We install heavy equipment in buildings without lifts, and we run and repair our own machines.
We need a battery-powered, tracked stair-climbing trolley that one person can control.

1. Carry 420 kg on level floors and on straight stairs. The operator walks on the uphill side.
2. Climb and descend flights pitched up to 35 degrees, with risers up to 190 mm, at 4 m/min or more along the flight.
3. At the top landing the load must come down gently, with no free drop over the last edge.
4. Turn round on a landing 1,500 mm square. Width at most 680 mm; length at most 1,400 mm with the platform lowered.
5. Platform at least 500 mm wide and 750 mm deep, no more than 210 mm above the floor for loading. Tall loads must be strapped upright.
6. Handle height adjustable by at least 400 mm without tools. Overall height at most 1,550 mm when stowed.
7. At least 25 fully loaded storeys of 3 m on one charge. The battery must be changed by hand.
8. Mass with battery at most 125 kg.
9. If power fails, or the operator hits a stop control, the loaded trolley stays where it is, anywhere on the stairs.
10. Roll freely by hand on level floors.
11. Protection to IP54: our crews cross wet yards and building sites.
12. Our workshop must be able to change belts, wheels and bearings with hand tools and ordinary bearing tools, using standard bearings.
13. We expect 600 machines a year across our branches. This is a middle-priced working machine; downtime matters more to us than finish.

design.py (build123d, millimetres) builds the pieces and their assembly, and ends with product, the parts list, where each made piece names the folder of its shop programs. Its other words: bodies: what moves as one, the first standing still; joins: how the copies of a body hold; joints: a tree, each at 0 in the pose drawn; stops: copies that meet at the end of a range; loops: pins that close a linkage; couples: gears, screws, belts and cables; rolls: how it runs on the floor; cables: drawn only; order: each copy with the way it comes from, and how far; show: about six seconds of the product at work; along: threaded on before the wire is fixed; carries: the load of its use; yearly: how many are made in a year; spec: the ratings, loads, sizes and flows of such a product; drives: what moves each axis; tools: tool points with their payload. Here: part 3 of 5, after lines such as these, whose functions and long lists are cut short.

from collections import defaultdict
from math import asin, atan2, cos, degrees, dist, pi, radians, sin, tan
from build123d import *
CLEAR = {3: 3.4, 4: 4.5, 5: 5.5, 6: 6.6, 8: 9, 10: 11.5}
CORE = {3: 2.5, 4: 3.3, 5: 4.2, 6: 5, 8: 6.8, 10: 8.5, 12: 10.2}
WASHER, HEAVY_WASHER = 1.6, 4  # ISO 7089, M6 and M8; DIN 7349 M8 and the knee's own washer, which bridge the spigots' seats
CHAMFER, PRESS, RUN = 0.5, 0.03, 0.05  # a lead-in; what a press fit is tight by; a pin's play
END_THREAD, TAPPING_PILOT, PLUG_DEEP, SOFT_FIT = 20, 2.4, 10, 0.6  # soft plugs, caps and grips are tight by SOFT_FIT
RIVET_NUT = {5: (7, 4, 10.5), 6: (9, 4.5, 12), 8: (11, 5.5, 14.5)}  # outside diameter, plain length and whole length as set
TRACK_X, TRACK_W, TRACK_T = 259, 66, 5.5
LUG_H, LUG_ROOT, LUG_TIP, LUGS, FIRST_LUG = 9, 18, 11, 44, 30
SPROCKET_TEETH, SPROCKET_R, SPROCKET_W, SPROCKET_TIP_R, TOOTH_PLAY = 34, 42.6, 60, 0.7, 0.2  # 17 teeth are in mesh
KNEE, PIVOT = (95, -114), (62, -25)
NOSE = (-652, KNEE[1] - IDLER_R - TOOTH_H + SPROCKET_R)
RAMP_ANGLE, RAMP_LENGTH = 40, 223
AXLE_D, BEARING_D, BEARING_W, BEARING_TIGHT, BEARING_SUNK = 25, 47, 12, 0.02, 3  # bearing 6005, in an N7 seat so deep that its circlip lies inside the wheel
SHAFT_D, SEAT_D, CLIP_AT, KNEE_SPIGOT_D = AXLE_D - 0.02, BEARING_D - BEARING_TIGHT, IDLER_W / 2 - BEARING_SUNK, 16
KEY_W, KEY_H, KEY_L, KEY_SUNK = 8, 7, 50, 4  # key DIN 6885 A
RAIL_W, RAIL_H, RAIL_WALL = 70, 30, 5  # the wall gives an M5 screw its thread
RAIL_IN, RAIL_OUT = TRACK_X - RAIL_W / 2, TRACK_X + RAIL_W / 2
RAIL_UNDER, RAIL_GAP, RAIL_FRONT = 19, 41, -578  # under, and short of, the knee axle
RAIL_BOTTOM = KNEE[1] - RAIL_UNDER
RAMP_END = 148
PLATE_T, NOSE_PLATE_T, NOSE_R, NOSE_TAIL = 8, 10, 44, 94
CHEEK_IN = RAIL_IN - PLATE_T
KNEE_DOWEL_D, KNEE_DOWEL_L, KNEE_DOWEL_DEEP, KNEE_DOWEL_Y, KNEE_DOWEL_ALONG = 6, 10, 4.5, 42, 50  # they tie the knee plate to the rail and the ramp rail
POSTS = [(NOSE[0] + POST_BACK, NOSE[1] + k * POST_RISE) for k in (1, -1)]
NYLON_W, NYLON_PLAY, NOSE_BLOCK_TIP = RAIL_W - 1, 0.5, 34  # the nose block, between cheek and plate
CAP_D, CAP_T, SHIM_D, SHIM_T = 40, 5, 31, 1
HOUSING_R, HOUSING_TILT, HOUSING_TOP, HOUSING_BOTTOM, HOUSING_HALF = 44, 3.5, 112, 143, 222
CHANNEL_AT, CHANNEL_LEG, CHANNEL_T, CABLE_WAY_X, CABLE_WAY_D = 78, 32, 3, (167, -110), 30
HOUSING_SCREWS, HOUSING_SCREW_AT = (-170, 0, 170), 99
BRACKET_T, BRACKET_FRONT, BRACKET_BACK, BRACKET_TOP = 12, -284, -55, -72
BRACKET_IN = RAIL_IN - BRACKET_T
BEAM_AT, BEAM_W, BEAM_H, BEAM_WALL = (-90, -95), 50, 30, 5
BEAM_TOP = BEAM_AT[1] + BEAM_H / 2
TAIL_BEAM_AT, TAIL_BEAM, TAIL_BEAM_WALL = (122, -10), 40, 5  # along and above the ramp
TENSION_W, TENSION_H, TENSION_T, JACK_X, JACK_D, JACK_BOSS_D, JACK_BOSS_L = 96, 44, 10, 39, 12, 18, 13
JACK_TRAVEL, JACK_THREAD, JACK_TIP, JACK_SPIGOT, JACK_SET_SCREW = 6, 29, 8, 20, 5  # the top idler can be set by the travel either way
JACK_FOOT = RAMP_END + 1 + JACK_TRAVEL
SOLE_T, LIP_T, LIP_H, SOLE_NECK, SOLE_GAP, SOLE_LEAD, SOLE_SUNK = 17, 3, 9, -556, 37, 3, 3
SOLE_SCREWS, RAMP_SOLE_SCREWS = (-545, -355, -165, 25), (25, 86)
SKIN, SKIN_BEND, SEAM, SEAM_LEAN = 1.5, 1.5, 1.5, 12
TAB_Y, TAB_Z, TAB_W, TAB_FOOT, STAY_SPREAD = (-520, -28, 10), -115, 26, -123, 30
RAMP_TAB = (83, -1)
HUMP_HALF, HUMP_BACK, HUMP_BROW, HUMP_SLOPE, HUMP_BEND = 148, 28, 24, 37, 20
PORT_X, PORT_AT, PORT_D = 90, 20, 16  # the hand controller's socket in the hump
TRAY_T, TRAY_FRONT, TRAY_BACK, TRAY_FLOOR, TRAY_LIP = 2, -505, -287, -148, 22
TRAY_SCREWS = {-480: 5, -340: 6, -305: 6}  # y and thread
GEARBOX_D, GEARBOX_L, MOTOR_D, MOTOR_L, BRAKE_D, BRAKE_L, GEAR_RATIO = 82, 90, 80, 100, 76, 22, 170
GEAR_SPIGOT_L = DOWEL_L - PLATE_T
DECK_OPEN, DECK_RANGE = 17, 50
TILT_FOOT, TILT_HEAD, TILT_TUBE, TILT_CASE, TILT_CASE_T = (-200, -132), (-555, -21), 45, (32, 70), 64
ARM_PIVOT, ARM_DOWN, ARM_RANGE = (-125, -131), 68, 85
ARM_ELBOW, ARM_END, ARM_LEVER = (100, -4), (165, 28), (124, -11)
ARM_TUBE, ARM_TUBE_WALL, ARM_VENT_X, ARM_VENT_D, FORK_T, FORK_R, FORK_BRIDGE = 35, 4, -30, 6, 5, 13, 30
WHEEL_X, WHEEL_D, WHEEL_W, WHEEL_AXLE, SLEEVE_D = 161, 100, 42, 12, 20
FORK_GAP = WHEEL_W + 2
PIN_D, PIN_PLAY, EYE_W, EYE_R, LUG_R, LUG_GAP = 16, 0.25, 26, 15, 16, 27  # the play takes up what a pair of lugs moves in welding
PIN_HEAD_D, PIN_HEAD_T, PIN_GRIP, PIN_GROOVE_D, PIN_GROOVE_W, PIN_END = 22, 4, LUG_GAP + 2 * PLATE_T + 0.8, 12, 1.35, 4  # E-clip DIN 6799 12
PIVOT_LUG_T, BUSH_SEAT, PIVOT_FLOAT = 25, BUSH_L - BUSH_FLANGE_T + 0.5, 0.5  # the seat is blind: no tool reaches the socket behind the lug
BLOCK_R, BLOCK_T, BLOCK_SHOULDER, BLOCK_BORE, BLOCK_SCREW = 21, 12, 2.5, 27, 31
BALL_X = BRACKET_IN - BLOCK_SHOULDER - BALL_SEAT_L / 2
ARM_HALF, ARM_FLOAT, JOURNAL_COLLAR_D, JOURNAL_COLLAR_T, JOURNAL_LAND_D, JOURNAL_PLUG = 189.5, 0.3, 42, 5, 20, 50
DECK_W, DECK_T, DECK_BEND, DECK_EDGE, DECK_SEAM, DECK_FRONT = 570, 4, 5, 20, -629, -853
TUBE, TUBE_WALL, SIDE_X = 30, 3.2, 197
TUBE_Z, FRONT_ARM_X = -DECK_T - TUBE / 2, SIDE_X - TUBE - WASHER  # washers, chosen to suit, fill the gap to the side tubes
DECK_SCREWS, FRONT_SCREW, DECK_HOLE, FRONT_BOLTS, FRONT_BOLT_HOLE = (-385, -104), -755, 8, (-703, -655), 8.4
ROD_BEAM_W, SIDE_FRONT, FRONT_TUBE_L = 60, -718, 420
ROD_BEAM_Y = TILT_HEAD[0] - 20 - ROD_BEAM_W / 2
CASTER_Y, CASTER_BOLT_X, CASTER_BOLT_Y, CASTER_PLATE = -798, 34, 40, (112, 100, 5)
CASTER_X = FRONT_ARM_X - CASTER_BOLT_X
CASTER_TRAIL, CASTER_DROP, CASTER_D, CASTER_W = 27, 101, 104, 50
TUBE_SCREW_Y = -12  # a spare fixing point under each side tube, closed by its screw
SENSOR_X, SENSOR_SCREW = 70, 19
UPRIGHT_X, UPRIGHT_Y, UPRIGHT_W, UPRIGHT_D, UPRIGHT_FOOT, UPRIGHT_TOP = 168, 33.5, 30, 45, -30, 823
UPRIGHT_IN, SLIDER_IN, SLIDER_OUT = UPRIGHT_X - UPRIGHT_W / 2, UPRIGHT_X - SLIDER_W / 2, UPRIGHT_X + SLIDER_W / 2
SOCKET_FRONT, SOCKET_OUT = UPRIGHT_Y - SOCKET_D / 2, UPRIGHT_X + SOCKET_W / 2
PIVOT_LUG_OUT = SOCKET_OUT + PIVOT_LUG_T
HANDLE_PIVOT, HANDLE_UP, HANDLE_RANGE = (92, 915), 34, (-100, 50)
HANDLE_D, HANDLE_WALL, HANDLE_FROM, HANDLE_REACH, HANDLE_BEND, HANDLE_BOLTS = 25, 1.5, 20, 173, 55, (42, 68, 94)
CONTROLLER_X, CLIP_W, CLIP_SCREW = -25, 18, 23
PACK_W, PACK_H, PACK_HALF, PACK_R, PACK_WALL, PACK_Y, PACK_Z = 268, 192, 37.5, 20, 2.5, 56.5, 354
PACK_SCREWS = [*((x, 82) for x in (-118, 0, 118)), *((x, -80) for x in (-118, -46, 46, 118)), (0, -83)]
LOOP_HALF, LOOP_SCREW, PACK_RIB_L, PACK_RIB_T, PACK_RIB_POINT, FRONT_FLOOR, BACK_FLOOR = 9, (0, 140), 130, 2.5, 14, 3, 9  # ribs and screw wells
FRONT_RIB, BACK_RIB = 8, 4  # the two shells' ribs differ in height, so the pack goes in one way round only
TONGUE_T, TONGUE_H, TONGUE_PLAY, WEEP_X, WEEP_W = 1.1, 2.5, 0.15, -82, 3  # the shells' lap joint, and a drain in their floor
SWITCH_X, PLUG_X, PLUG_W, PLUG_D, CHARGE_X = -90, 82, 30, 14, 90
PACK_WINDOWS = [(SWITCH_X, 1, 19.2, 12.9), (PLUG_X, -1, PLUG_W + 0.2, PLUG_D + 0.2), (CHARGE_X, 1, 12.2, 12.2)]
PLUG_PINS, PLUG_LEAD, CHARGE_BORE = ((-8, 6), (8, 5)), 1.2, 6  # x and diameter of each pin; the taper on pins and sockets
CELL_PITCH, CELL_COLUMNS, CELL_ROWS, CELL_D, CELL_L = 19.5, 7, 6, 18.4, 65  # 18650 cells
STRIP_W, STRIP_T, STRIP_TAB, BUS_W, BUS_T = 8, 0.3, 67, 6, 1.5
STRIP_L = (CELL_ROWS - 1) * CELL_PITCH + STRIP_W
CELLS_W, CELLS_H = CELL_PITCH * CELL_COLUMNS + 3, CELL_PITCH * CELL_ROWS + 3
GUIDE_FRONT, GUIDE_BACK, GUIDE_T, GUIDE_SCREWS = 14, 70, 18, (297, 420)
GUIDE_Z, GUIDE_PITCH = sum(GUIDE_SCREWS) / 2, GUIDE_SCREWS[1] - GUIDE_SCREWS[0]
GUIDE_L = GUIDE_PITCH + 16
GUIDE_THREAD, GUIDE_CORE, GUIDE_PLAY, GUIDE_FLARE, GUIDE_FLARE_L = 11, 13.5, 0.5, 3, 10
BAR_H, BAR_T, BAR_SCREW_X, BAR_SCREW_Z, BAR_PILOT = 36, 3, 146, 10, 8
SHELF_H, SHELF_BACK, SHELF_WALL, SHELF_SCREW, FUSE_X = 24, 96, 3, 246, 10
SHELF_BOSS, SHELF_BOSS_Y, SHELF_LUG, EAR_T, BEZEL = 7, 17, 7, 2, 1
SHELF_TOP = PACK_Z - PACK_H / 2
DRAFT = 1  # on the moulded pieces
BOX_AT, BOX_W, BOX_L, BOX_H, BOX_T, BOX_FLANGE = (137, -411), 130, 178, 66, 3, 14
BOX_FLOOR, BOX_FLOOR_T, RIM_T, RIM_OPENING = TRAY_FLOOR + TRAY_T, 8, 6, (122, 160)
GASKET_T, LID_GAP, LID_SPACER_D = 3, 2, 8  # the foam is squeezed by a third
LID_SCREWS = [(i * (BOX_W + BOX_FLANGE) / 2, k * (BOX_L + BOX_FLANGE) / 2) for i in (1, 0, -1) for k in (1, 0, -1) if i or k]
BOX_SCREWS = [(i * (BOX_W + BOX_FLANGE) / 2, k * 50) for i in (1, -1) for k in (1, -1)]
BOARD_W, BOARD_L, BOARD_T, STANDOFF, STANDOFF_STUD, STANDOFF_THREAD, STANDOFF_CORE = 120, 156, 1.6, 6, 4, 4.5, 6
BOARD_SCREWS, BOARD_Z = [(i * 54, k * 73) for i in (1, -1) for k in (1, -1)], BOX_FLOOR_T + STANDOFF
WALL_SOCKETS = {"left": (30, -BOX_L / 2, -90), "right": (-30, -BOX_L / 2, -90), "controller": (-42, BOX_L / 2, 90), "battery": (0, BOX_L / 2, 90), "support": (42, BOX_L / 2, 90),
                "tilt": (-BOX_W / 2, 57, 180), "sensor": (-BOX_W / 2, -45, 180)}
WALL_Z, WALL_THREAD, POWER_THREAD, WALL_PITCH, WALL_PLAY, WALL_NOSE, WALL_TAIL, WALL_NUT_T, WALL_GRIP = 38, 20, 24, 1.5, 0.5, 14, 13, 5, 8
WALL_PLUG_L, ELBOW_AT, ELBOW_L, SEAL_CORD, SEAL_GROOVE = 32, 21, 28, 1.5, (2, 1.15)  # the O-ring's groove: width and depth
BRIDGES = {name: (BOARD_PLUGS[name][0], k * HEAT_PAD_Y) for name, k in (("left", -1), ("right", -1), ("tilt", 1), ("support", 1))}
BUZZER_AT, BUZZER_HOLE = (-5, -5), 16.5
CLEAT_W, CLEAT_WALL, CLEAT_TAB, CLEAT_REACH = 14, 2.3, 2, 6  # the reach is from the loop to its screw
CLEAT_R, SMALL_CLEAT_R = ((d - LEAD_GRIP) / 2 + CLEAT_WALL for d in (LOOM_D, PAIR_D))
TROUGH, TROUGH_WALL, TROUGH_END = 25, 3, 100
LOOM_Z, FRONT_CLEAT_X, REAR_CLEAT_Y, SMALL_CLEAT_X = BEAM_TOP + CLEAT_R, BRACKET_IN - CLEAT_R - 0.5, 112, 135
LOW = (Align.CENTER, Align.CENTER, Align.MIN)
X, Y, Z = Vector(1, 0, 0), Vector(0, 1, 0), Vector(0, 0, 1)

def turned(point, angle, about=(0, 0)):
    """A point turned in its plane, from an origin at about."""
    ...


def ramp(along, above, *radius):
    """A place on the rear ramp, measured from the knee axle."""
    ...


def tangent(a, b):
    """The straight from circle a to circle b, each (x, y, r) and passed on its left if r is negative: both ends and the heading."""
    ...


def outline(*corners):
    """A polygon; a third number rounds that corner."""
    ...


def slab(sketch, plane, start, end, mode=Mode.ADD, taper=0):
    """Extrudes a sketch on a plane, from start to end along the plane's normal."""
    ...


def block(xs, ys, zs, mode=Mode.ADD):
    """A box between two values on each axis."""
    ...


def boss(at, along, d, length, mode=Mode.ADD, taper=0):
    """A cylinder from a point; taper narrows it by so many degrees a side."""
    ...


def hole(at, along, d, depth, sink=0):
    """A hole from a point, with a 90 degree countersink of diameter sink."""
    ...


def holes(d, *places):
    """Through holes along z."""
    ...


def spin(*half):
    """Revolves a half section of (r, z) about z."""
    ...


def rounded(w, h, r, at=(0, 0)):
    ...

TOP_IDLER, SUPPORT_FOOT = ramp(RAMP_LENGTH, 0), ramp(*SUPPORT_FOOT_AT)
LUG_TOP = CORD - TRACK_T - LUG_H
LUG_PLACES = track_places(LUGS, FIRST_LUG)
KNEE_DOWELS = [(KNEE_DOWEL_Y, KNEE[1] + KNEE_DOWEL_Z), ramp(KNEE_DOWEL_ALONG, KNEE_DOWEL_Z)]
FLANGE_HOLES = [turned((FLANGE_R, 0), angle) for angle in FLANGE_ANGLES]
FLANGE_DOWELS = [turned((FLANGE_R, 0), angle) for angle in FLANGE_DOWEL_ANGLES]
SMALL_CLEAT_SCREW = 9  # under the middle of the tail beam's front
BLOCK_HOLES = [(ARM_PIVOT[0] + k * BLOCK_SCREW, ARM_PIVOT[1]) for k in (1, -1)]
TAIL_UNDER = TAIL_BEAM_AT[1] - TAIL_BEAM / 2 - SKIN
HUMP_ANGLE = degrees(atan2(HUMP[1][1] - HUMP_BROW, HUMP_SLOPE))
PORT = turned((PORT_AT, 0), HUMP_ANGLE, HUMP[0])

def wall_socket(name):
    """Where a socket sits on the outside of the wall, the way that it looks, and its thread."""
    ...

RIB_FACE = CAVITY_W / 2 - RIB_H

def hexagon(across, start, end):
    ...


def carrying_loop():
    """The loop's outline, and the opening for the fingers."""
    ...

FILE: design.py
def pack_outside(rib):
    """Its guide ribs are pointed at both ends."""
    loop, hand = carrying_loop()
    side, end = PACK_W / 2 - 1, PACK_RIB_L / 2
    right = [(side, -end), (side + 1 + rib, PACK_RIB_POINT - end), (side + 1 + rib, end - PACK_RIB_POINT), (side, end)]
    with BuildPart() as part:
        slab(rounded(PACK_W, PACK_H, PACK_R), Plane.XY, 0, PACK_HALF, taper=DRAFT)
        fillet(part.edges().group_by(Axis.Z)[-1], 3)
        slab(loop.cut(hand), Plane.XY, 0, LOOP_HALF, taper=DRAFT)
        slab(outline(*right, *((-x, -y) for x, y in right)), Plane.XY, 0, PACK_RIB_T)
    return part.part


def pack_rim(inset):
    return rounded(PACK_W - 2 * inset, PACK_H - 2 * inset, PACK_R - inset)


def pack_shell(pilot, floor, rib, hand_of=1):
    """Half of the battery's case, open at z = 0, with half of the carrying loop. Its screws sit at the foot of wells.
    The back's tongue laps into a rebate in the front; it and the parts in the windows are bedded in silicone sealant."""
    top, wall, inside = PACK_H / 2, PACK_WALL, PACK_HALF - PACK_WALL
    loop, hand = carrying_loop()
    with BuildPart() as room:
        slab(pack_rim(wall), Plane.XY, 0, inside, taper=DRAFT)
        with BuildSketch(mode=Mode.PRIVATE) as channel:
            add(loop)
            offset(amount=-wall)
            add(offset(hand, amount=wall, mode=Mode.PRIVATE), mode=Mode.SUBTRACT)
            Rectangle(106, 2 * PACK_H, mode=Mode.INTERSECT)
            with Locations(LOOP_SCREW):
                Rectangle(pilot + (7 if floor < LOOP_HALF else 4), 30, mode=Mode.SUBTRACT)
        slab(channel.sketch, Plane.XY, 0, LOOP_HALF - wall, taper=DRAFT)
        for at in PACK_SCREWS:
            boss((*at, 0), Z, 10.5, PACK_HALF, Mode.SUBTRACT, -DRAFT)
        for i in (1, -1):
            slab(rounded(1.6, CELLS_H - 30, 0.5, (i * (CELLS_W / 2 + 1.1), 0)), Plane.XY, inside, inside - 6, Mode.SUBTRACT, DRAFT)
            for k in (1, -1):
                slab(rounded(8, 1.6, 0.5, (k * 1.5 * CELL_PITCH, i * (CELLS_H / 2 + 1.1))), Plane.XY, inside, inside - 6, Mode.SUBTRACT, DRAFT)
    with BuildPart() as part:
        add(pack_outside(rib))
        add(room.part, mode=Mode.SUBTRACT)
        if hand_of > 0:
            slab(pack_rim(wall - TONGUE_T - TONGUE_PLAY).cut(pack_rim(wall + 0.2)), Plane.XY, 0, TONGUE_H + TONGUE_PLAY, Mode.SUBTRACT)
        else:
            slab(pack_rim(wall - TONGUE_T).cut(pack_rim(wall)), Plane.XY, -TONGUE_H, 0)
        for at in PACK_SCREWS:
            boss((*at, PACK_HALF), -Z, 8, PACK_HALF - floor, Mode.SUBTRACT, DRAFT)
        if floor < LOOP_HALF:
            boss((*LOOP_SCREW, LOOP_HALF), -Z, 6.5, LOOP_HALF - floor, Mode.SUBTRACT, DRAFT)
        holes(pilot, *PACK_SCREWS, LOOP_SCREW)
        for x, way, w, h in (*PACK_WINDOWS, (WEEP_X, -1, WEEP_W, WEEP_W / 2)):
            block((hand_of * x - w / 2, hand_of * x + w / 2), (way * (top - wall - 1), way * (top + 1)), (-TONGUE_H, h / 2), Mode.SUBTRACT)
    return part.part


def make_pack_front():
    return pack_shell(3.3, FRONT_FLOOR, FRONT_RIB)


def make_pack_back():
    return pack_shell(TAPPING_PILOT, BACK_FLOOR, BACK_RIB, -1)


CELL_PLACES = [((i - (CELL_COLUMNS - 1) / 2) * CELL_PITCH, (k - (CELL_ROWS - 1) / 2) * CELL_PITCH) for i in range(CELL_COLUMNS) for k in range(CELL_ROWS)]


def make_cell():
    r = CELL_D / 2
    with BuildPart() as part:
        spin((0, 0), (r - 0.4, 0), (r, 0.5), (r, CELL_L - 1.7), (r - 0.4, CELL_L - 1.2), (3.3, CELL_L - 1.2), (3.3, CELL_L), (0, CELL_L))
    return part.part


def make_cell_holder():
    """A socket for each cell. Posts between the sockets lap over the cells' ends, and the strips run between them."""
    with BuildPart() as part:
        slab(rounded(CELLS_W, CELLS_H, 3), Plane.XY, CELL_L / 2 - 8, CELL_L / 2)
        holes(CELL_D, *CELL_PLACES)
        with BuildSketch(Plane.XY.offset(CELL_L / 2)):
            with GridLocations(CELL_PITCH, CELL_PITCH, CELL_COLUMNS - 1, CELL_ROWS - 1):
                Rectangle(CELL_PITCH - STRIP_W - 1, CELL_PITCH - STRIP_W - 1)
        extrude(amount=PACK_HALF - PACK_WALL - CELL_L / 2)
    return part.part


def make_cell_link():
    """A ladder of strip that is spot welded to two columns of cells, with a tab for the balancer's lead."""
    window = CELL_PITCH - STRIP_W
    with BuildPart() as part:
        with BuildSketch():
            RectangleRounded(CELL_PITCH + STRIP_W, STRIP_L, 1)
            with Locations((CELL_PITCH / 2, 0)):
                Rectangle(STRIP_W, STRIP_TAB + 3, align=(Align.CENTER, Align.MIN))
            with GridLocations(0, CELL_PITCH, 1, CELL_ROWS - 1):
                Rectangle(window, window, mode=Mode.SUBTRACT)
        extrude(amount=STRIP_T)
    return part.part


def make_cell_terminal():
    """Spot welded to an end column of cells; its margin takes the bus bar."""
    with BuildPart() as part:
        extrude(rounded(STRIP_W + BUS_W, STRIP_L, 1, (BUS_W / 2, 0)), amount=STRIP_T)
    return part.part


def make_bus_bar():
    """Gathers the current of six cells, which the thin strip alone could not carry."""
    with BuildPart() as part:
        block((-BUS_W / 2, BUS_W / 2), (-STRIP_TAB - 3, STRIP_L / 2 - 1), (0, BUS_T))
    return part.part


def make_pack_protection():
    """Protection board under its heat spreader, on the side of the cell holders."""
    with BuildPart() as part:
        block((CELLS_W / 2, CELLS_W / 2 + 10), (-40, 40), (-28, 28))
    return part.part


def panel_part(w, h, behind, bezel):
    """A part that is trapped in a window between the two shells; z = 0 is the case's outside."""
    block((-w / 2, w / 2), (-h / 2, h / 2), (-behind, 0))
    block((-w / 2 - 2, w / 2 + 2), (-h / 2 - 1, h / 2 + 1), (-PACK_WALL - 0.3, -PACK_WALL - 2.3))
    block((-w / 2 - 1, w / 2 + 1), (-h / 2 - 1, h / 2 + 1), (0, bezel))

def make_pack_switch():
    with BuildPart() as part:
        panel_part(19, 12.7, 17, 2)
        slab(outline((-8, 2), (8, 2), (8, 3), (-8, 5)), Plane.XZ, -5, 5)
    return part.part


def make_charge_socket():
    with BuildPart() as part:
        panel_part(12, 12, 16, 1.5)
        hole(Z * 1.5, -Z, CHARGE_BORE, 10)
    return part.part


def make_charge_cap():
    """Soft bung with a tab to lift it by; z = 0 lies on the socket."""
    r = (CHARGE_BORE + SOFT_FIT) / 2
    with BuildPart() as part:
        slab(rounded(18, 13, 4, (2, 0)), Plane.XY, 0, 1.5)
        spin((0, -6), (r - CHAMFER, -6), (r, CHAMFER - 6), (r, 0), (0, 0))
    return part.part


def make_pack_socket():
    with BuildPart() as part:
        panel_part(PLUG_W, PLUG_D, 20, BEZEL)
        for x, d in PLUG_PINS:
            hole((x, 0, BEZEL), -Z, d, 15, d + 2 * PLUG_LEAD)
    return part.part


def ears():
    """The flange by which a part is screwed to two bosses under the shelf, whose top is z = 0."""
    under = -SHELF_WALL - SHELF_BOSS
    slab(rounded(12, 2 * SHELF_BOSS_Y + 9, 4), Plane.XY, under, under - EAR_T)
    holes(3.2, (0, SHELF_BOSS_Y), (0, -SHELF_BOSS_Y))


def make_shelf_plug():
    """Its pins are tapered and the sockets funnelled: they find each other from 2 aside, four times the guides' play."""
    with BuildPart() as part:
        block((-PLUG_W / 2, PLUG_W / 2), (-PLUG_D / 2, PLUG_D / 2), (-19, -BEZEL - 0.3))
        for x, d in PLUG_PINS:
            boss((x, 0, -2), Z, d - 0.04, 11)
            boss((x, 0, 9), Z, d - 0.04, 3, taper=degrees(atan2(PLUG_LEAD, 3)))
        ears()
    return part.part


def make_fuse_holder():
    with BuildPart() as part:
        slab(rounded(40, 18, 3), Plane.XY, -SHELF_WALL - 1, -19)
        slab(rounded(26, 12, 2), Plane.XY, -19, -SHELF_H - 1)
        ears()
    return part.part


SHELF_D, SHELF_MIDDLE = SHELF_BACK - GUIDE_FRONT, (0, (SHELF_BACK + GUIDE_FRONT) / 2)


def shelf_outside():
    """A lug behind each upright keeps the shelf from turning on its screws."""
    with BuildPart() as part:
        slab(rounded(2 * UPRIGHT_IN, SHELF_D, 3, SHELF_MIDDLE), Plane.XY, 0, SHELF_H, taper=DRAFT / 2)
        fillet(part.edges().group_by(Axis.Z)[-1], 1.5)
        slab(rounded(2 * (UPRIGHT_IN + SHELF_LUG), SHELF_WALL, 1, (0, UPRIGHT_Y + (UPRIGHT_D + SHELF_WALL) / 2)), Plane.XY, 0, SHELF_H - 2, taper=DRAFT / 2)
    return part.part


def make_battery_shelf():
    """z = 0 is its open underside."""
    wall = SHELF_WALL
    with BuildPart() as part:
        add(shelf_outside())
        slab(rounded(2 * (UPRIGHT_IN - wall), SHELF_D - 2 * wall, 1.5, SHELF_MIDDLE), Plane.XY, 0, SHELF_H - wall, Mode.SUBTRACT, DRAFT / 2)
        slab(rounded(PLUG_W + 3, PLUG_D + 3, 0.5, (PLUG_X, PACK_Y)), Plane.XY, 0, SHELF_H, Mode.SUBTRACT)
        for x in (PLUG_X, FUSE_X):
            for y in (PACK_Y + SHELF_BOSS_Y, PACK_Y - SHELF_BOSS_Y):
                boss((x, y, SHELF_H - wall), -Z, 6.5, SHELF_BOSS, taper=DRAFT)
                hole((x, y, SHELF_H - wall - SHELF_BOSS), Z, TAPPING_PILOT, SHELF_BOSS + 1)
        hole((-UPRIGHT_IN, UPRIGHT_Y, SHELF_SCREW - SHELF_TOP + SHELF_H), X, CLEAR[4], 2 * UPRIGHT_IN)
    return part.part


GUIDE_SLOT = 2 * PACK_RIB_T + 0.6


def guide_slots(grow=0):
    """The stepped slot for both shells' ribs and its deep half for the front's, each with the height of its floor. Both ends are flared."""
    def slot(front, back, flare):
        end, neck = GUIDE_L / 2 + 1, GUIDE_L / 2 - GUIDE_FLARE_L
        return outline((front - GUIDE_FLARE, -end), (back + flare, -end), (back, -neck), (back, neck), (back + flare, end), (front - GUIDE_FLARE, end), (front, neck), (front, -neck))

    front, floor = PACK_Y - GUIDE_SLOT / 2 - grow, UPRIGHT_IN - PACK_W / 2 - GUIDE_PLAY - grow
    return (slot(front, PACK_Y + GUIDE_SLOT / 2 + grow, GUIDE_FLARE), floor - BACK_RIB), (slot(front - 0.1, PACK_Y + GUIDE_PLAY + grow, GUIDE_FLARE), floor - FRONT_RIB)


def make_battery_guide(tapped=True):
    """z = 0 lies on the upright; x is the trolley's y, and y its height from the guide's middle."""
    depth, wall = GUIDE_BACK - GUIDE_FRONT, 2.5
    with BuildPart() as part:
        slab(rounded(depth, GUIDE_L, 3, (GUIDE_FRONT + depth / 2, 0)), Plane.XY, 0, GUIDE_T, taper=DRAFT / 2)
        chamfer(part.edges().group_by(Axis.Z)[-1], 1)
        for slot, floor in guide_slots():
            slab(slot, Plane.XY, floor, GUIDE_T, Mode.SUBTRACT, -DRAFT)
        add(guide_room(depth, wall), mode=Mode.SUBTRACT)
        for k in (1, -1):
            at = (UPRIGHT_Y, k * GUIDE_PITCH / 2, 0)
            boss(at, Z, CORE[4] - 0.1, GUIDE_T - wall, Mode.SUBTRACT, DRAFT / 2)
            if tapped:
                hole(at, Z, 4, GUIDE_THREAD)
                hole(at, Z, CORE[4], GUIDE_CORE)
            hole((GUIDE_FRONT, k * BAR_SCREW_Z, UPRIGHT_IN - BAR_SCREW_X), X, TAPPING_PILOT, BAR_PILOT)
    return part.part


def guide_room(depth, wall):
    with BuildPart() as room:
        slab(rounded(depth - 2 * wall, GUIDE_L - 2 * wall, 1, (GUIDE_FRONT + depth / 2, 0)), Plane.XY, 0, GUIDE_T - wall, taper=DRAFT / 2)
        for slot, floor in guide_slots(wall):
            slab(slot, Plane.XY, floor, GUIDE_T, Mode.SUBTRACT, -DRAFT)
        for k in (1, -1):
            boss((UPRIGHT_Y, k * GUIDE_PITCH / 2, 0), Z, 9, GUIDE_T, Mode.SUBTRACT, -DRAFT / 2)
            slab(rounded(4, 8, 1, (UPRIGHT_Y, k * (GUIDE_L / 2 - wall))), Plane.XY, 0, GUIDE_T, Mode.SUBTRACT, -DRAFT / 2)
            slab(rounded(16, 5, 1, (GUIDE_FRONT + 2, k * BAR_SCREW_Z)), Plane.XY, 3.5, GUIDE_T, Mode.SUBTRACT, -DRAFT / 2)
    return room.part


def make_battery_bar():
    with BuildPart() as part:
        extrude(rounded(2 * UPRIGHT_IN - 1, BAR_H, 1), amount=BAR_T)
        with GridLocations(2 * BAR_SCREW_X, 2 * BAR_SCREW_Z, 2, 2):
            Hole(3.2 / 2)
    return part.part


# ================================================================ standard parts
def screw(kind, d, length):
    """z = 0 is the face that bears on the work, or the top of a countersunk head."""
    r, tip = d / 2, [(0, -length), (d / 2 - 0.5, -length), (d / 2, 0.5 - length)]
    with BuildPart() as part:
        if kind == "ISO4762":
            head = {4: 7, 5: 8.5, 6: 10, 8: 13, 10: 16, 12: 18}[d] / 2
            spin(*tip, (r, 0), (head, 0), (head, d - 0.5), (head - 0.5, d), (0, d))
            top, key = d, {4: 3, 5: 4, 6: 5, 8: 6, 10: 8, 12: 10}[d]
        elif kind == "ISO7380":
            head, top, key = {3: 5.7, 4: 7.6, 5: 9.5, 6: 10.5, 8: 14}[d] / 2, 0.55 * d, {3: 2, 4: 2.5, 5: 3, 6: 4, 8: 5}[d]
            spin(*tip, (r, 0), (head, 0), (head, 0.15 * top), (0.8 * head, top, 0.3 * d), (0, top))
        elif kind == "ISO10642":
            head, top, key = 1.12 * d, 0, {4: 2.5, 5: 3, 6: 4, 8: 5, 10: 6}[d]
            spin(*tip, (r, r - head), (head, 0), (0, 0))
        elif kind == "ISO4017":
            spin(*tip, (r, 0), (0, 0))
            hexagon({6: 10}[d], 0, {6: 4}[d])
            return part.part
        elif kind == "TAPPING":
            head, top, key = 0.95 * d, 0.83 * d, 0.6 * d
            spin((0, -length), (0.3, -length), (r, 0.8 * d - length), (r, 0), (head, 0), (head, top, 0.4 * d), (0, top))
        else:
            spin(*tip, (r, 0), (0, 0))
            top, key = 0, d / 2
        with BuildSketch(Plane.XY.offset(top)):
            RegularPolygon(key / 2, 6, major_radius=False)
        extrude(amount=-0.35 * d, mode=Mode.SUBTRACT)
    return part.part


def nut(d, across, height, crown=0):
    with BuildPart() as part:
        hexagon(across, 0, height)
        if crown:
            boss(Z * height, Z, 0.94 * across, crown, taper=20)
        Hole(d / 2)
    return part.part


def rivet_nut(d):
    # The bulge that setting raises behind the wall is left out
    outside, plain, length = RIVET_NUT[d]
    r = outside / 2
    with BuildPart() as part:
        spin((d / 2, -length), (r, -length), (r, -CHAMFER), (r + CHAMFER, 0), (r - 0.7, 0), (r - 0.7, -plain), (d / 2, -plain))
    return part.part


def make_dome_nut():
    with BuildPart() as part:
        hexagon(13, 0, 6.4)
        spin((0, 6.4), (6.15, 6.4), (6.15, 16, 6), (0, 16))
        hole((0, 0, 0), Z, 8, 9.6)
    return part.part


def o_ring(d):
    with BuildPart() as part:
        Torus((d + SEAL_CORD) / 2, SEAL_CORD / 2)
    return part.part


def dowel(d, length):
    with BuildPart() as part:
        Cylinder(d / 2, length, align=LOW)
        chamfer(part.edges().filter_by(GeomType.CIRCLE), CHAMFER)
    return part.part


def clip(groove, outside, thickness, mouth):
    with BuildPart() as part:
        Cylinder(outside / 2, thickness, align=LOW)
        Hole(groove / 2)
        block((0, outside), (-mouth / 2, mouth / 2), (0, thickness), Mode.SUBTRACT)
    return part.part


def hinged(about, angle):
    """A turn about an axis along x."""
    return Pos(0, *about) * Rot(angle, 0, 0) * Pos(0, -about[0], -about[1])


def aimed(start, end):
    """A push rod's frame: z from one pin toward the other."""
    return Plane((0, *start), x_dir=X, z_dir=(0, end[0] - start[0], end[1] - start[1])).location


def tilt_head(angle):
    return turned((TILT_HEAD[0] - PIVOT[0], TILT_HEAD[1] - PIVOT[1]), -angle, PIVOT)


def support_head(angle):
    return turned(ARM_LEVER, -angle, ARM_PIVOT)


TILT_NOW, SUPPORT_NOW = dist(TILT_FOOT, tilt_head(DECK_OPEN)), dist(SUPPORT_FOOT, support_head(ARM_DOWN))
FLOOR = max((tangent((*turned((k * LUG_TIP / 2, LUG_TOP), angle, at), 0), (*turned(ARM_END, -ARM_DOWN, ARM_PIVOT), WHEEL_D / 2)) for at, angle in LUG_PLACES if at[0] < NOSE[0] for k in (1, -1)), key=lambda line: line[2])
BASE = Pos(0, 0, -turned(FLOOR[0], -degrees(FLOOR[2]))[1]) * Rot(-degrees(FLOOR[2]), 0, 0)
NOSE_FRAME, RAMP = BASE * Pos(0, *NOSE) * Rot(HOUSING_TILT, 0, 0), BASE * Pos(0, *KNEE) * Rot(RAMP_ANGLE, 0, 0)
BOX = BASE * Pos(*BOX_AT, BOX_FLOOR)
DECK, ARM = BASE * hinged(PIVOT, -DECK_OPEN), BASE * Pos(0, *ARM_PIVOT) * Rot(-ARM_DOWN, 0, 0)
TILT, SUPPORT = BASE * aimed(TILT_FOOT, tilt_head(DECK_OPEN)), BASE * aimed(SUPPORT_FOOT, support_head(ARM_DOWN))
HANDLE = DECK * Pos(0, *HANDLE_PIVOT) * Rot(HANDLE_UP, 0, 0)
PAD = HANDLE * Pos(CONTROLLER_X, HANDLE_REACH, 0) * Rot(-HANDLE_UP, 0, 0)
PACK = DECK * Pos(0, PACK_Y, PACK_Z) * Rot(90, 0, 0)
SIDES = (("left", 1), ("right", -1))

places, bodies, frames, joins, order = defaultdict(list), defaultdict(list, base=[]), {}, [], []


def fit(piece, body, frame, *spots):
    """Places copies of a piece in a frame, on a body or on one body each; gives their names."""
    names = []
    for spot, owner in zip(spots, [body] * len(spots) if isinstance(body, str) else body):
        places[piece].append(frame * spot)
        names.append(f"{piece}-{len(places[piece])}")
        bodies[owner].append(names[-1])
        frames[names[-1]] = frame * spot
    return names


def point(frame, *at):
    return [round(v, 3) for v in (frame * Pos(*at)).position]


def way(frame, along):
    return [round(v, 6) for v in ((frame * Pos(along)).position - frame.position).normalized()]


def put(names, frame=None, along=Z, travel=60, into=order, **how):
    """One step for each copy. Without a frame it comes in along its own axis."""
    into.extend({"put": [name], "from": way(frame or frames[name], along), "travel": travel, **how} for name in names)
    return names


def put_unit(names, frame, along, travel, into=order, **how):
    into.append({"put": names, "from": way(frame, along), "travel": travel, **how})


def put_round(names, frame, *moves, into=order):
    """It comes in by several straight moves, which are listed from its place outward."""
    into.append({"put": names, "path": [[round(v, 3) for v in (frame * Pos(move)).position - frame.position] for move in moves]})


def join(how, ones, others):
    """Joins in pairs; a single copy goes with all on the other side."""
    count = max(len(ones), len(others))
    joins.extend([a, b, how] for a, b in zip(ones * (count // len(ones)), others * (count // len(others))))


def facing(at, along, across=None):
    return Plane(at, x_dir=across, z_dir=along).location


def outward(x, y, z):
    """Left and right, with z pointing away from the middle."""
    return [facing((k * x, y, z), X * k, Y) for k in (1, -1)]


def inward(x, y, z):
    return [facing((k * x, y, z), X * -k, Y) for k in (1, -1)]


def plates(x, thickness, y=0, z=0):
    """Left and right places of a plate that is drawn in (y, z), with its inner face at x."""
    return [facing((start, y, z), X, Y) for start in (x, -x - thickness)]


def pair(x, y, z):
    return [Pos(k * x, y, z) for k in (1, -1)]


def both(name):
    return [f"{side} {name}" for side, _ in SIDES]


def handed(piece, body, frame, spots):
    return [fit(f"{piece} {side}", body, frame, spot)[0] for (side, _), spot in zip(SIDES, spots)]


def from_sides(names, frame, travel, sense=1, into=order, **how):
    """Left and right copies in turn, each from its own side, or with sense -1 from the middle."""
    for k, name in enumerate(names):
        put([name], frame, X * sense * (-1) ** k, travel, into, **how)
    return names


HERE = Location()

# Screws without a lock nut are set with thread locker, which the joins name only where nothing else holds

# ---- Base frame: MIG welded in a jig, then coated
rails = handed("Rail", "base", BASE, pair(TRACK_X, 0, 0))
cheeks = fit("Knee cheek", "base", BASE, *plates(CHEEK_IN, PLATE_T))
nose_cheeks = fit("Nose cheek", "base", BASE, *plates(CHEEK_IN, PLATE_T))
brackets = fit("Beam bracket", "base", BASE, *plates(BRACKET_IN, BRACKET_T))
ramp_rails = fit("Ramp rail", "base", RAMP, *pair(TRACK_X, 0, 0))
tension_plates = fit("Tension plate", "base", RAMP, *(facing((k * TRACK_X, RAMP_END, 0), Y, X) for k in (1, -1)))
tension_bosses = fit("Tension boss", "base", RAMP, *(facing((k * TRACK_X + x, RAMP_END + TENSION_T, 0), Y) for k in (1, -1) for x in (JACK_X, -JACK_X)))
tilt_beam = fit("Tilt beam", "base", BASE, Pos(0, *BEAM_AT))
tail_beam = fit("Tail beam", "base", RAMP, Pos(0, *TAIL_BEAM_AT))
channel = fit("Nose channel", "base", NOSE_FRAME, HERE)
tilt_lugs = fit("Tilt foot lug", "base", BASE, *plates(LUG_GAP / 2, PLATE_T))
support_lugs = fit("Support foot lug", "base", BASE, *plates(LUG_GAP / 2, PLATE_T))
trough = fit("Cable trough", "base", BASE, Pos(CHEEK_IN - TROUGH, 0, BEAM_TOP - TROUGH_WALL))
put(rails[:1], BASE)
put([cheeks[0], nose_cheeks[0], brackets[0]], BASE, -X)
put([ramp_rails[0]], BASE, X)
put(tilt_beam + tail_beam + channel + [cheeks[1], nose_cheeks[1], brackets[1], rails[1], ramp_rails[1]], BASE, -X)
put(tension_plates + tension_bosses, RAMP, Y)
put(tilt_lugs, BASE, Z - Y)
put(support_lugs, RAMP, Y + Z)
put(trough, BASE, -X)
for ones, others in ((cheeks, rails), (cheeks, brackets), (nose_cheeks, rails), (brackets, rails), (ramp_rails, cheeks), (tension_plates, ramp_rails), (tilt_beam, brackets), (tail_beam, cheeks), (channel, nose_cheeks),
                     (tilt_lugs, tilt_beam), (support_lugs, tail_beam), (trough, cheeks[:1]), (tension_bosses[:2], tension_plates[:1]), (tension_bosses[2:], tension_plates[1:])):
    join("weld", ones, others)
join("crimp", put(fit("Rivet nut M5", "base", NOSE_FRAME, *(facing((x, HOUSING_SCREW_AT, SKIN - HOUSING_R), -Z) for x in HOUSING_SCREWS)), travel=15), channel)
put(fit("Grommet", "base", NOSE_FRAME, *(facing((x, CHANNEL_AT, 0), Y) for x in CABLE_WAY_X)), travel=15)

# ---- Slides, gearmotors and the wheels of the tracks
put(handed("Slide", "base", BASE, pair(TRACK_X, 0, RAIL_BOTTOM)), BASE, -Z)
put(handed("Ramp slide", "base", RAMP, pair(TRACK_X, SOLE_GAP, -RAIL_UNDER)), RAMP, -Z)
put(fit("Slide screw", "base", BASE, *(facing((k * TRACK_X, y, RAIL_BOTTOM - SOLE_T + SOLE_SUNK), -Z) for y in SOLE_SCREWS for k in (1, -1))))
put(fit("Slide screw", "base", RAMP, *(facing((k * TRACK_X, SOLE_GAP + y, SOLE_SUNK - RAIL_UNDER - SOLE_T), -Z) for y in RAMP_SOLE_SCREWS for k in (1, -1))))
for at in POSTS:
    put(fit("Nose post", "base", BASE, *outward(TRACK_X, *at)))
    put(fit("Post washer", "base", BASE, *inward(CHEEK_IN, *at)), travel=10)
    put(fit("Post screw", "base", BASE, *inward(CHEEK_IN - HEAVY_WASHER, *at)), travel=30)
from_sides(fit("Nose block", "base", BASE, *plates(TRACK_X - NYLON_W / 2, NYLON_W, *NOSE)), BASE, 90)
join("press", from_sides(fit("Dowel", "base", BASE, *(spot for y, z in FLANGE_DOWELS for spot in inward(RAIL_IN, NOSE[0] + y, NOSE[1] + z))), BASE, 20), 2 * nose_cheeks)
join("press", put(fit("Knee dowel", "base", BASE, *(spot for at in KNEE_DOWELS for spot in outward(RAIL_OUT + KNEE_DOWEL_DEEP - KNEE_DOWEL_L, *at))), travel=20), rails + ramp_rails)

SPROCKETS, ROTORS = both("sprocket"), both("rotor")
gearboxes = fit("Gearbox", "base", BASE, *outward(CHEEK_IN, *NOSE))
outputs = fit("Gearbox output", SPROCKETS, BASE, *outward(CHEEK_IN, *NOSE))
motors = fit("Drive motor", "base", BASE, *outward(CHEEK_IN - GEARBOX_L, *NOSE))
rotors = fit("Motor rotor", ROTORS, BASE, *outward(CHEEK_IN - GEARBOX_L, *NOSE))
brakes = fit("Motor brake", "base", BASE, *outward(CHEEK_IN - GEARBOX_L - MOTOR_L, *NOSE))
for (side, k), unit in zip(SIDES, zip(gearboxes, outputs, motors, rotors, brakes)):
    put_round(list(unit), BASE, -X * k * (GEAR_SPIGOT_L + 1), -Y * 120)
put(fit("Gearbox screw", "base", BASE, *(spot for y, z in FLANGE_HOLES for spot in outward(RAIL_IN, NOSE[0] + y, NOSE[1] + z))), travel=25)
keys = put(fit("Key", SPROCKETS, BASE, *(facing((k * TRACK_X, NOSE[0] + AXLE_D / 2 - KEY_SUNK, NOSE[1]), Y, X) for k in (1, -1))), travel=10)
sprockets = from_sides(fit("Sprocket", SPROCKETS, BASE, *plates(TRACK_X - SPROCKET_W / 2, SPROCKET_W, *NOSE)), BASE, 90)
put(fit("Shim", SPROCKETS, BASE, *outward(TRACK_X + SPROCKET_W / 2, *NOSE)), travel=20)
join("press", keys, outputs)


def bearing(spot, inner_body, outer_body, into):
    rings = fit("Bearing inner ring", inner_body, BASE, spot) + fit("Bearing outer ring", outer_body, BASE, spot)
    put_unit(rings, BASE * spot, Z, 45, into)
    return rings


idlers = {}


def idler_set(side, k, name, wheel_piece, axle_piece, at):
    """An idler or a roller on its two bearings and its axle, built on the bench."""
    steps, body, middle = [], f"{side} {name}", Plane((k * TRACK_X, *at), x_dir=(0, *turned((1, 0), RAMP_ANGLE)), z_dir=X * k).location
    idlers[body], = put(fit(wheel_piece, body, BASE, middle), into=steps)
    for end in (HERE, Rot(180, 0, 0)):
        join("press", bearing(middle * end * Pos(0, 0, CLIP_AT - BEARING_W), "base", body, steps)[1:], [idlers[body]])
    put(fit(axle_piece, "base", BASE, middle), travel=120, into=steps)
    put(fit("Circlip", "base", BASE, *(middle * end * Pos(0, 0, CLIP_AT + 0.05) for end in (HERE, Rot(180, 0, 0)))), travel=45, into=steps)
    order.append({"group": body, "steps": steps})
    return [f"@{body}"]


for side, k in SIDES:
    put(idler_set(side, k, "knee idler", "Idler", "Knee axle", KNEE), BASE, X * k, 90)
    put(fit("Knee washer", "base", BASE, facing((k * CHEEK_IN, *KNEE), X * -k)), travel=10)
    put(fit("Knee bolt", "base", BASE, facing((k * (CHEEK_IN - HEAVY_WASHER), *KNEE), X * -k)), travel=35)
    put(fit("Jack nut", "base", RAMP, *(facing((k * TRACK_X + x, RAMP_END + TENSION_T + JACK_BOSS_L, 0), Y, Z) for x in (JACK_X, -JACK_X))))
    put(fit("Jack screw", "base", RAMP, *(facing((k * TRACK_X + x, JACK_FOOT, 0), Y, X) for x in (JACK_X, -JACK_X))))
    put(idler_set(side, k, "top idler", "Idler", "Tension axle", TOP_IDLER), RAMP, Y, 50)
    put(fit("Axle set screw", "base", RAMP, *(facing((k * TRACK_X + i * (JACK_X + JACK_TIP / 2 + JACK_SET_SCREW), RAMP_LENGTH, 0), X * i) for i in (1, -1))), travel=12)
tracks = from_sides(fit("Track", "base", BASE, *plates(TRACK_X, 0)), BASE, 100)

NOSE_BEARING_X = TRACK_X + SPROCKET_W / 2 + SHIM_T
for (side, k), plate_spot, bearing_spot in zip(SIDES, outward(RAIL_OUT, *NOSE), inward(NOSE_BEARING_X + BEARING_W, *NOSE)):
    steps = []
    plate = put(fit("Nose plate", "base", BASE, plate_spot), into=steps)
    join("press", bearing(bearing_spot, f"{side} sprocket", "base", steps)[1:], plate)
    order.append({"group": f"{side} nose plate", "steps": steps})
    put([f"@{side} nose plate"], BASE, X * k, 30)
put(fit("Nose plate screw", "base", BASE, *(spot for at in POSTS for spot in outward(RAIL_OUT + NOSE_PLATE_T, *at))))
put(fit("Hub cap", SPROCKETS, BASE, *outward(NOSE_BEARING_X + BEARING_W, *NOSE)))
put(fit("Hub screw", SPROCKETS, BASE, *outward(NOSE_BEARING_X + BEARING_W + CAP_T, *NOSE)))

# ---- Support arm: welded, then raised between the brackets in its two bearing blocks
steps = []
arm_tube = put(fit("Arm tube", "support arm", ARM, facing(-X * ARM_HALF, X, Y)), into=steps)
journals = put(fit("Arm journal", "support arm", ARM, *outward(ARM_HALF, 0, 0)), into=steps)
forks = put(fit("Fork plate", "support arm", ARM, *plates(WHEEL_X + FORK_GAP / 2, FORK_T), *plates(WHEEL_X - FORK_GAP / 2 - FORK_T, FORK_T)), ARM, Y, into=steps)
levers = put(fit("Arm lever", "support arm", ARM, *plates(LUG_GAP / 2, PLATE_T)), ARM, Y, into=steps)
join("weld", journals + forks + levers, arm_tube)
join("weld", forks, put(fit("Fork bridge", "support arm", ARM, *pair(WHEEL_X, ARM_ELBOW[0] - FORK_BRIDGE / 3, ARM_ELBOW[1] - FORK_R + 2)), ARM, -Z, into=steps))
WHEELS = both("support wheel")
tyres = fit("Support tyre", WHEELS, ARM, *outward(WHEEL_X, *ARM_END))
for unit in zip(tyres, fit("Support hub", WHEELS, ARM, *outward(WHEEL_X, *ARM_END)), fit("Wheel sleeve", "support arm", ARM, *outward(WHEEL_X - FORK_GAP / 2, *ARM_END))):
    put_unit(list(unit), ARM, Y, 80, steps)
put(fit("Wheel bolt", "support arm", ARM, *outward(WHEEL_X + FORK_GAP / 2 + FORK_T, *ARM_END)), travel=90, into=steps)
put(fit("Wheel nut", "support arm", ARM, *inward(WHEEL_X - FORK_GAP / 2 - FORK_T, *ARM_END)), travel=25, into=steps)
for (side, k), spot, ball_spot in zip(SIDES, inward(BRACKET_IN, *ARM_PIVOT), inward(BALL_X, *ARM_PIVOT)):
    bench = []
    seat = put(fit("Arm block", "base", BASE, spot), into=bench)
    rings = fit("Pivot ball", "support arm", BASE, ball_spot) + fit("Pivot ring", "base", BASE, ball_spot)
    put_unit(rings, BASE, X * -k, 30, bench)
    join("press", rings[1:], seat)
    steps.append({"group": f"{side} block", "steps": bench})
    put([f"@{side} block"], BASE, X * k, 30, steps)
order.append({"group": "support arm", "steps": steps})
put(["@support arm"], BASE, -Z, 120)
put(fit("Block screw", "base", BASE, *(spot for at in BLOCK_HOLES for spot in inward(BRACKET_IN - BLOCK_T, *at))), travel=25)


def rod_pin(body, frame, at):
    put(fit("Rod pin", body, frame, facing((LUG_GAP / 2 + PLATE_T, *at), X)), travel=55)
    put(fit("E-clip", body, frame, facing((LUG_GAP / 2 + PLATE_T - PIN_GRIP - 0.02, *at), -X, Y)), None, -X, 25)


support_unit = fit("Support actuator", "support actuator", SUPPORT, HERE) + fit("Support rod", "support rod", SUPPORT, Pos(0, 0, SUPPORT_NOW))
put_round(support_unit, SUPPORT, Z * 110, -Y * 200)
rod_pin("base", BASE, SUPPORT_FOOT)
rod_pin("support arm", ARM, ARM_LEVER)

# ---- Tray and control box
put(fit("Tray", "base", BASE, HERE), BASE, -Z, 70)
front, *rear = TRAY_SCREWS
put(fit("Guard screw", "base", BASE, *inward(RAIL_IN - TRAY_T, front, TAB_Z)), travel=15)
for y in rear:
    put(fit("Washer M6", "base", BASE, *inward(RAIL_IN - TRAY_T, y, TAB_Z)), travel=15)
    put(fit("Tray screw", "base", BASE, *inward(RAIL_IN - TRAY_T - WASHER, y, TAB_Z)), travel=15)
steps = []
floor = put(fit("Box floor", "base", BOX, HERE), into=steps)
walls = put(fit("Box front", "base", BOX, HERE) + fit("Box back", "base", BOX, HERE), into=steps)
for ones, others in ((walls, floor), (walls[:1], walls[1:]), (put(fit("Box rim", "base", BOX, Pos(0, 0, BOX_H - RIM_T)), into=steps), walls)):
    join("weld", ones, others)  # TIG, tight all round
put(fit("Standoff", "base", BOX, *(Pos(x, y, BOX_FLOOR_T) for x, y in BOARD_SCREWS)), into=steps)
join("glue", put(fit("Heat pad", "base", BOX, *(Pos(x, y, BOX_FLOOR_T) for x, y in BRIDGES.values())), travel=90, into=steps), floor)  # self-adhesive on one side
put(fit("Main board", "base", BOX, Pos(0, 0, BOARD_Z)), travel=90, into=steps)
put(fit("Board screw", "base", BOX, *(Pos(x, y, BOARD_Z + BOARD_T) for x, y in BOARD_SCREWS)), into=steps)
PLUG_FRAMES, ELBOW_WAYS = {}, {"tilt": Y, "sensor": (0, 1, -0.5)}
for name in WALL_SOCKETS:
    at, out, d = wall_socket(name)
    bench = []
    put(fit("Power socket" if d == POWER_THREAD else "Box socket", "base", BOX, facing(at, out)), into=bench)
    put(fit(f"O-ring {d}", "base", BOX, facing(at - out * (BOX_T + SEAL_GROOVE[1] / 2), out)), travel=25, into=bench)
    steps.append({"group": f"{name} socket", "steps": bench})
    put_round([f"@{name} socket"], BOX, -out * (WALL_NOSE + BOX_T + 0.5), Z * 6.5, -out * 7, Z * BOX_H, into=steps)
    put(fit("Power nut" if d == POWER_THREAD else "Socket nut", "base", BOX, facing(at, out, Z)), travel=20, into=steps)
    PLUG_FRAMES[name] = BOX * facing(at + out * (WALL_NOSE - WALL_GRIP), out, ELBOW_WAYS.get(name, Z))
order.append({"group": "control box", "steps": steps})
put(["@control box"], BOX, Z, 130)
put(fit("Box screw", "base", BOX, *(facing((x, y, -TRAY_T), -Z) for x, y in BOX_SCREWS)), travel=15)
put(fit("Box gasket", "base", BOX, Pos(0, 0, BOX_H)) + fit("Lid spacer", "base", BOX, *(Pos(x, y, BOX_H) for x, y in LID_SCREWS)))
steps, LID_TOP = [], BOX_H + LID_GAP + BOX_T
put(fit("Box lid", "base", BOX, Pos(0, 0, LID_TOP - BOX_T)) + fit("Buzzer", "base", BOX, Pos(*BUZZER_AT, LID_TOP)), into=steps)
put(fit("Gland nut", "base", BOX, facing((*BUZZER_AT, LID_TOP - BOX_T), -Z)), into=steps)
order.append({"group": "lid", "steps": steps})
put(["@lid"], BOX)
put(fit("Lid screw", "base", BOX, *(Pos(x, y, LID_TOP) for x, y in LID_SCREWS)))
FRONT_CLEAT, REAR_CLEAT = BASE * Pos(FRONT_CLEAT_X, BEAM_AT[0], BEAM_TOP), BASE * facing((CHEEK_IN, REAR_CLEAT_Y, LOOM_Z), -X, -Z)
SMALL_CLEAT = RAMP * facing((SMALL_CLEAT_X, TAIL_BEAM_AT[0] - TAIL_BEAM / 2, TAIL_BEAM_AT[1] - SMALL_CLEAT_SCREW + SMALL_CLEAT_R + CLEAT_REACH), -Y, Z)
for piece, frame, r in (("Cleat", FRONT_CLEAT, CLEAT_R), ("Cleat", REAR_CLEAT, CLEAT_R), ("Small cleat", SMALL_CLEAT, SMALL_CLEAT_R)):
    put(fit(piece, "base", frame, HERE), travel=25)
    put(fit("Tail screw", "base", frame, Pos(-r - CLEAT_REACH, 0, CLEAT_TAB)), travel=25)
put(fit("Nose housing", "base", NOSE_FRAME, HERE), NOSE_FRAME, -Y, 200)
put(fit("Housing screw", "base", NOSE_FRAME, *(facing((x, HOUSING_SCREW_AT, -HOUSING_R), -Z) for x in HOUSING_SCREWS)))

# ---- Rear housing: TIG welded from flat and bent sheet
steps = []
tail = put(fit("Rear housing", "base", RAMP, HERE), into=steps)
hump_sides = put(fit("Hump side", "base", BASE, *plates(HUMP_HALF - SKIN, SKIN)), BASE, into=steps)
join("weld", hump_sides, tail)
join("weld", put(fit("Hump", "base", BASE, facing(X * (SKIN - HUMP_HALF), X, Y)), BASE, into=steps), hump_sides)
PORT_FRAME = BASE * Pos(PORT_X, *PORT) * Rot(HUMP_ANGLE, 0, 0)
put(fit("Port", "base", PORT_FRAME, HERE), into=steps)
put(fit("Gland nut", "base", PORT_FRAME, facing(-Z * SKIN, -Z, X)), travel=16, into=steps)
order.append({"group": "rear housing", "steps": steps})
put(["@rear housing"], RAMP, Y, 200)
put(fit("Tail screw", "base", RAMP, *(facing((x, TAIL_BEAM_AT[0], TAIL_UNDER), -Z) for x in HOUSING_SCREWS)))

# ---- Deck frame: MIG welded, then hung on the two pivot pins, which bring the rollers onto the belts
steps = []
side_tubes = fit("Side tube", "deck", DECK, *pair(SIDE_X, 0, TUBE_Z))
rear_tube = fit("Rear tube", "deck", DECK, Pos(0, SOCKET_FRONT - TUBE / 2, TUBE_Z))
rod_beam = fit("Rod beam", "deck", DECK, Pos(0, ROD_BEAM_Y, TUBE_Z))
put(side_tubes[:1] + rear_tube + rod_beam + side_tubes[1:], DECK, -X, into=steps)
sockets = put(fit("Socket", "deck", DECK, *pair(UPRIGHT_X, UPRIGHT_Y, 0)), DECK, Y, into=steps)
pivot_lugs = put(handed("Pivot lug", "deck", DECK, plates(SOCKET_OUT, PIVOT_LUG_T)), DECK, Y, into=steps)
head_lugs = put(fit("Tilt head lug", "deck", DECK, *plates(LUG_GAP / 2, PLATE_T)), DECK, Y - Z, into=steps)
for ones, others in ((rear_tube, side_tubes), (rod_beam, side_tubes), (sockets, rear_tube), (pivot_lugs, sockets), (pivot_lugs, side_tubes), (head_lugs, rod_beam)):
    join("weld", ones, others)
join("press", put(fit("Bush", "deck", DECK, *outward(PIVOT_LUG_OUT, *PIVOT)), into=steps), pivot_lugs)
put(fit("Tilt sensor", "deck", DECK, facing((SENSOR_X, SOCKET_FRONT, TUBE_Z), Y, X)), into=steps)
put(fit("Board screw", "deck", DECK, *(facing((SENSOR_X + k * SENSOR_SCREW, SOCKET_FRONT + 3, TUBE_Z), Y) for k in (1, -1))), into=steps)
join("press", put(fit("Square plug", "deck", DECK, *(facing((k * SIDE_X, SIDE_FRONT, TUBE_Z), -Y, X) for k in (1, -1))), into=steps), side_tubes)
put(fit("Guard screw", "deck", DECK, *(facing((k * SIDE_X, TUBE_SCREW_Y, TUBE_Z - TUBE / 2), -Z) for k in (1, -1))), into=steps)
order.append({"group": "deck frame", "steps": steps})
put(["@deck frame"], DECK, Z, 200)
for side, k in SIDES:
    put(idler_set(side, k, "roller", "Roller", "Pivot pin", PIVOT), BASE, X * k, 120)

# ---- Ramp guards: TIG welded from flat and bent sheet
for side, k in SIDES:
    steps, pick = [], (1 - k) // 2
    top = put(fit("Ramp guard top", "base", BASE, plates(RAIL_IN, RAIL_W)[pick]), into=steps)
    join("weld", put(fit("Ramp guard outside", "base", BASE, plates(RAIL_OUT, SKIN)[pick]), BASE, X * k, into=steps), top)
    join("weld", put(fit("Ramp guard inside", "base", BASE, plates(RAIL_IN - SKIN, SKIN)[pick]), BASE, X * -k, into=steps), top)
    order.append({"group": f"{side} ramp guard", "steps": steps})
    put([f"@{side} ramp guard"], RAMP, Z, 200)
put(fit("Guard screw", "base", BASE, *outward(RAIL_OUT + SKIN, TAB_Y[2], TAB_Z), *outward(RAIL_OUT + SKIN, *ramp(*RAMP_TAB))), travel=15)

# ---- Long guards, and the plugs on the control box
for (side, k), spot in zip(SIDES, plates(RAIL_IN - SKIN, SKIN)):
    steps = []
    guard = put(fit(f"Guard {side}", "base", BASE, Pos(k * TRACK_X, 0, 0)), into=steps)
    join("weld", put(fit("Front stay", "base", BASE, spot), BASE, -Z, into=steps), guard)
    order.append({"group": f"{side} guard", "steps": steps})
    put([f"@{side} guard"], BASE, Z, 130)
put(fit("Guard screw", "base", BASE, *(spot for y in TAB_Y[:2] for spot in outward(RAIL_OUT + SKIN, y, TAB_Z))), travel=15)
for (_, k), spot in zip(SIDES, inward(RAIL_IN - SKIN, TAB_Y[0], TAB_Z)):
    put_round(fit("Guard screw", "base", BASE, spot), BASE, -X * k * (RAIL_IN - SIDE_X + TUBE), Z * 300)
for name, frame in PLUG_FRAMES.items():
    plug = fit("Power plug" if name == "battery" else "Angle plug" if name in ELBOW_WAYS else "Box plug", "base", frame, HERE)
    out = wall_socket(name)[1]
    put_round(plug, BOX, out * (WALL_GRIP + 2), *([-X * (BOX_W + 20), Y * 20] if out.Y < -0.5 else []), Z * 2 * BOX_H)

# ---- Knee plates and tilt rod
from_sides(handed("Knee plate", "base", BASE, plates(RAIL_OUT, PLATE_T)), BASE, 30)
put(fit("Knee plate screw", "base", BASE, *outward(RAIL_OUT + PLATE_T, *KNEE), *outward(RAIL_OUT + PLATE_T, *PIVOT)))
tilt_unit = fit("Tilt actuator", "tilt actuator", TILT, HERE) + fit("Tilt rod", "tilt rod", TILT, Pos(0, 0, TILT_NOW))
put_unit(tilt_unit, DECK, Z, 300)
rod_pin("base", BASE, TILT_FOOT)
rod_pin("deck", DECK, TILT_HEAD)

# ---- Front deck section with the casters
steps = []
front_tube = put(fit("Front tube", "deck", DECK, Pos(0, DECK_FRONT + TUBE / 2, TUBE_Z)), into=steps)
front_arms = put(fit("Front arm", "deck", DECK, *pair(FRONT_ARM_X, 0, TUBE_Z)), DECK, Y, into=steps)
join("weld", front_arms, front_tube)
caster_tube = put(fit("Caster tube", "deck", DECK, Pos(0, CASTER_Y + CASTER_BOLT_Y, TUBE_Z)), into=steps)
join("weld", caster_tube, front_arms)
join("press", put(fit("Square plug", "deck", DECK, *outward(FRONT_TUBE_L / 2, DECK_FRONT + TUBE / 2, TUBE_Z)), into=steps), front_tube)
CASTER_TOP = TUBE_Z - TUBE / 2
CASTER_AXLE = (CASTER_Y - CASTER_TRAIL, CASTER_TOP - CASTER_DROP)
CASTER_BOLTS = [(k * (CASTER_X + i * CASTER_BOLT_X), CASTER_Y + j * CASTER_BOLT_Y) for j in (-1, 1) for i in (-1, 1) for k in (1, -1)]
join("crimp", put(fit("Rivet nut M8", "deck", DECK, *(facing((*at, CASTER_TOP), -Z) for at in CASTER_BOLTS)), travel=20, into=steps), 4 * front_tube + 2 * caster_tube + front_arms)
join("crimp", put(fit("Rivet nut M6", "deck", DECK, *pair(FRONT_ARM_X, FRONT_SCREW, -DECK_T)), travel=20, into=steps), front_arms)
for unit in zip(fit("Caster plate", "deck", DECK, *pair(CASTER_X, CASTER_Y, CASTER_TOP)), fit("Caster fork", both("caster"), DECK, *pair(CASTER_X, CASTER_Y, CASTER_TOP)),
                fit("Caster wheel", both("caster wheel"), DECK, *outward(CASTER_X, *CASTER_AXLE))):
    put_unit(list(unit), DECK, -Z, 30, steps)
put(fit("Caster screw", "deck", DECK, *(facing((*at, CASTER_TOP - CASTER_PLATE[2]), -Z) for at in CASTER_BOLTS)), travel=24, into=steps)
order.append({"group": "front section", "steps": steps})
put(["@front section"], DECK, Z, 200)
# The bolts across the deck's tubes and the sockets work in shear: their lock nuts are drawn up snug only.
for y in FRONT_BOLTS:
    put(fit("Washer M8", "deck", DECK, *inward(SIDE_X - TUBE / 2, y, TUBE_Z)), DECK, Z, 30)
    put(fit("Frame bolt", "deck", DECK, *outward(SIDE_X + TUBE / 2, y, TUBE_Z)), travel=80)
    put(fit("Washer M8", "deck", DECK, *inward(FRONT_ARM_X - TUBE / 2, y, TUBE_Z)), travel=20)
    put(fit("Lock nut M8", "deck", DECK, *inward(FRONT_ARM_X - TUBE / 2 - WASHER, y, TUBE_Z)), travel=20)
deck = put(fit("Main deck", "deck", DECK, HERE) + fit("Front deck", "deck", DECK, HERE))
put(fit("Deck screw", "deck", DECK, *(spot for y in DECK_SCREWS for spot in pair(SIDE_X, y, 0))) + fit("Front deck screw", "deck", DECK, *pair(FRONT_ARM_X, FRONT_SCREW, 0)))
put(fit("Lock nut M6", "deck", DECK, *(facing((k * SIDE_X, y, TUBE_Z - TUBE / 2), -Z) for y in DECK_SCREWS for k in (1, -1))), travel=15)


# ---- Backrest: built on the bench, dropped into the sockets
def standing(x, y, z):
    """Left and right, with z up and x outward."""
    return [Pos(k * x, y, z) * Rot(0, 0, 90 - 90 * k) for k in (1, -1)]


steps = []
uprights = fit("Upright", "deck", DECK, *standing(UPRIGHT_X, UPRIGHT_Y, 0))
shelf = fit("Battery shelf", "deck", DECK, Pos(0, 0, SHELF_TOP - SHELF_H))
put(shelf, into=steps)
put(fit("Shelf plug", "deck", DECK, Pos(PLUG_X, PACK_Y, SHELF_TOP)), DECK, -Z, into=steps)
put(fit("Fuse holder", "deck", DECK, Pos(FUSE_X, PACK_Y, SHELF_TOP)), DECK, -Z, into=steps)
put(fit("Tapping screw", "deck", DECK, *(facing((x, PACK_Y + k * SHELF_BOSS_Y, SHELF_TOP - SHELF_WALL - SHELF_BOSS - EAR_T), -Z) for x in (PLUG_X, FUSE_X) for k in (1, -1))), into=steps)
from_sides(uprights, DECK, 40, into=steps)
put(fit("Holder screw", "deck", DECK, *outward(UPRIGHT_X - RIB_FACE, UPRIGHT_Y, SHELF_SCREW)), travel=45, into=steps)
put(fit("Shelf nut", "deck", DECK, *inward(UPRIGHT_IN - SHELF_WALL - 0.11, UPRIGHT_Y, SHELF_SCREW)), travel=12, into=steps)
put(fit("Battery guide", "deck", DECK, *inward(UPRIGHT_IN, 0, GUIDE_Z)), travel=40, into=steps)
put(fit("Holder screw", "deck", DECK, *(spot for z in GUIDE_SCREWS for spot in outward(UPRIGHT_X - RIB_FACE, UPRIGHT_Y, z))), travel=45, into=steps)
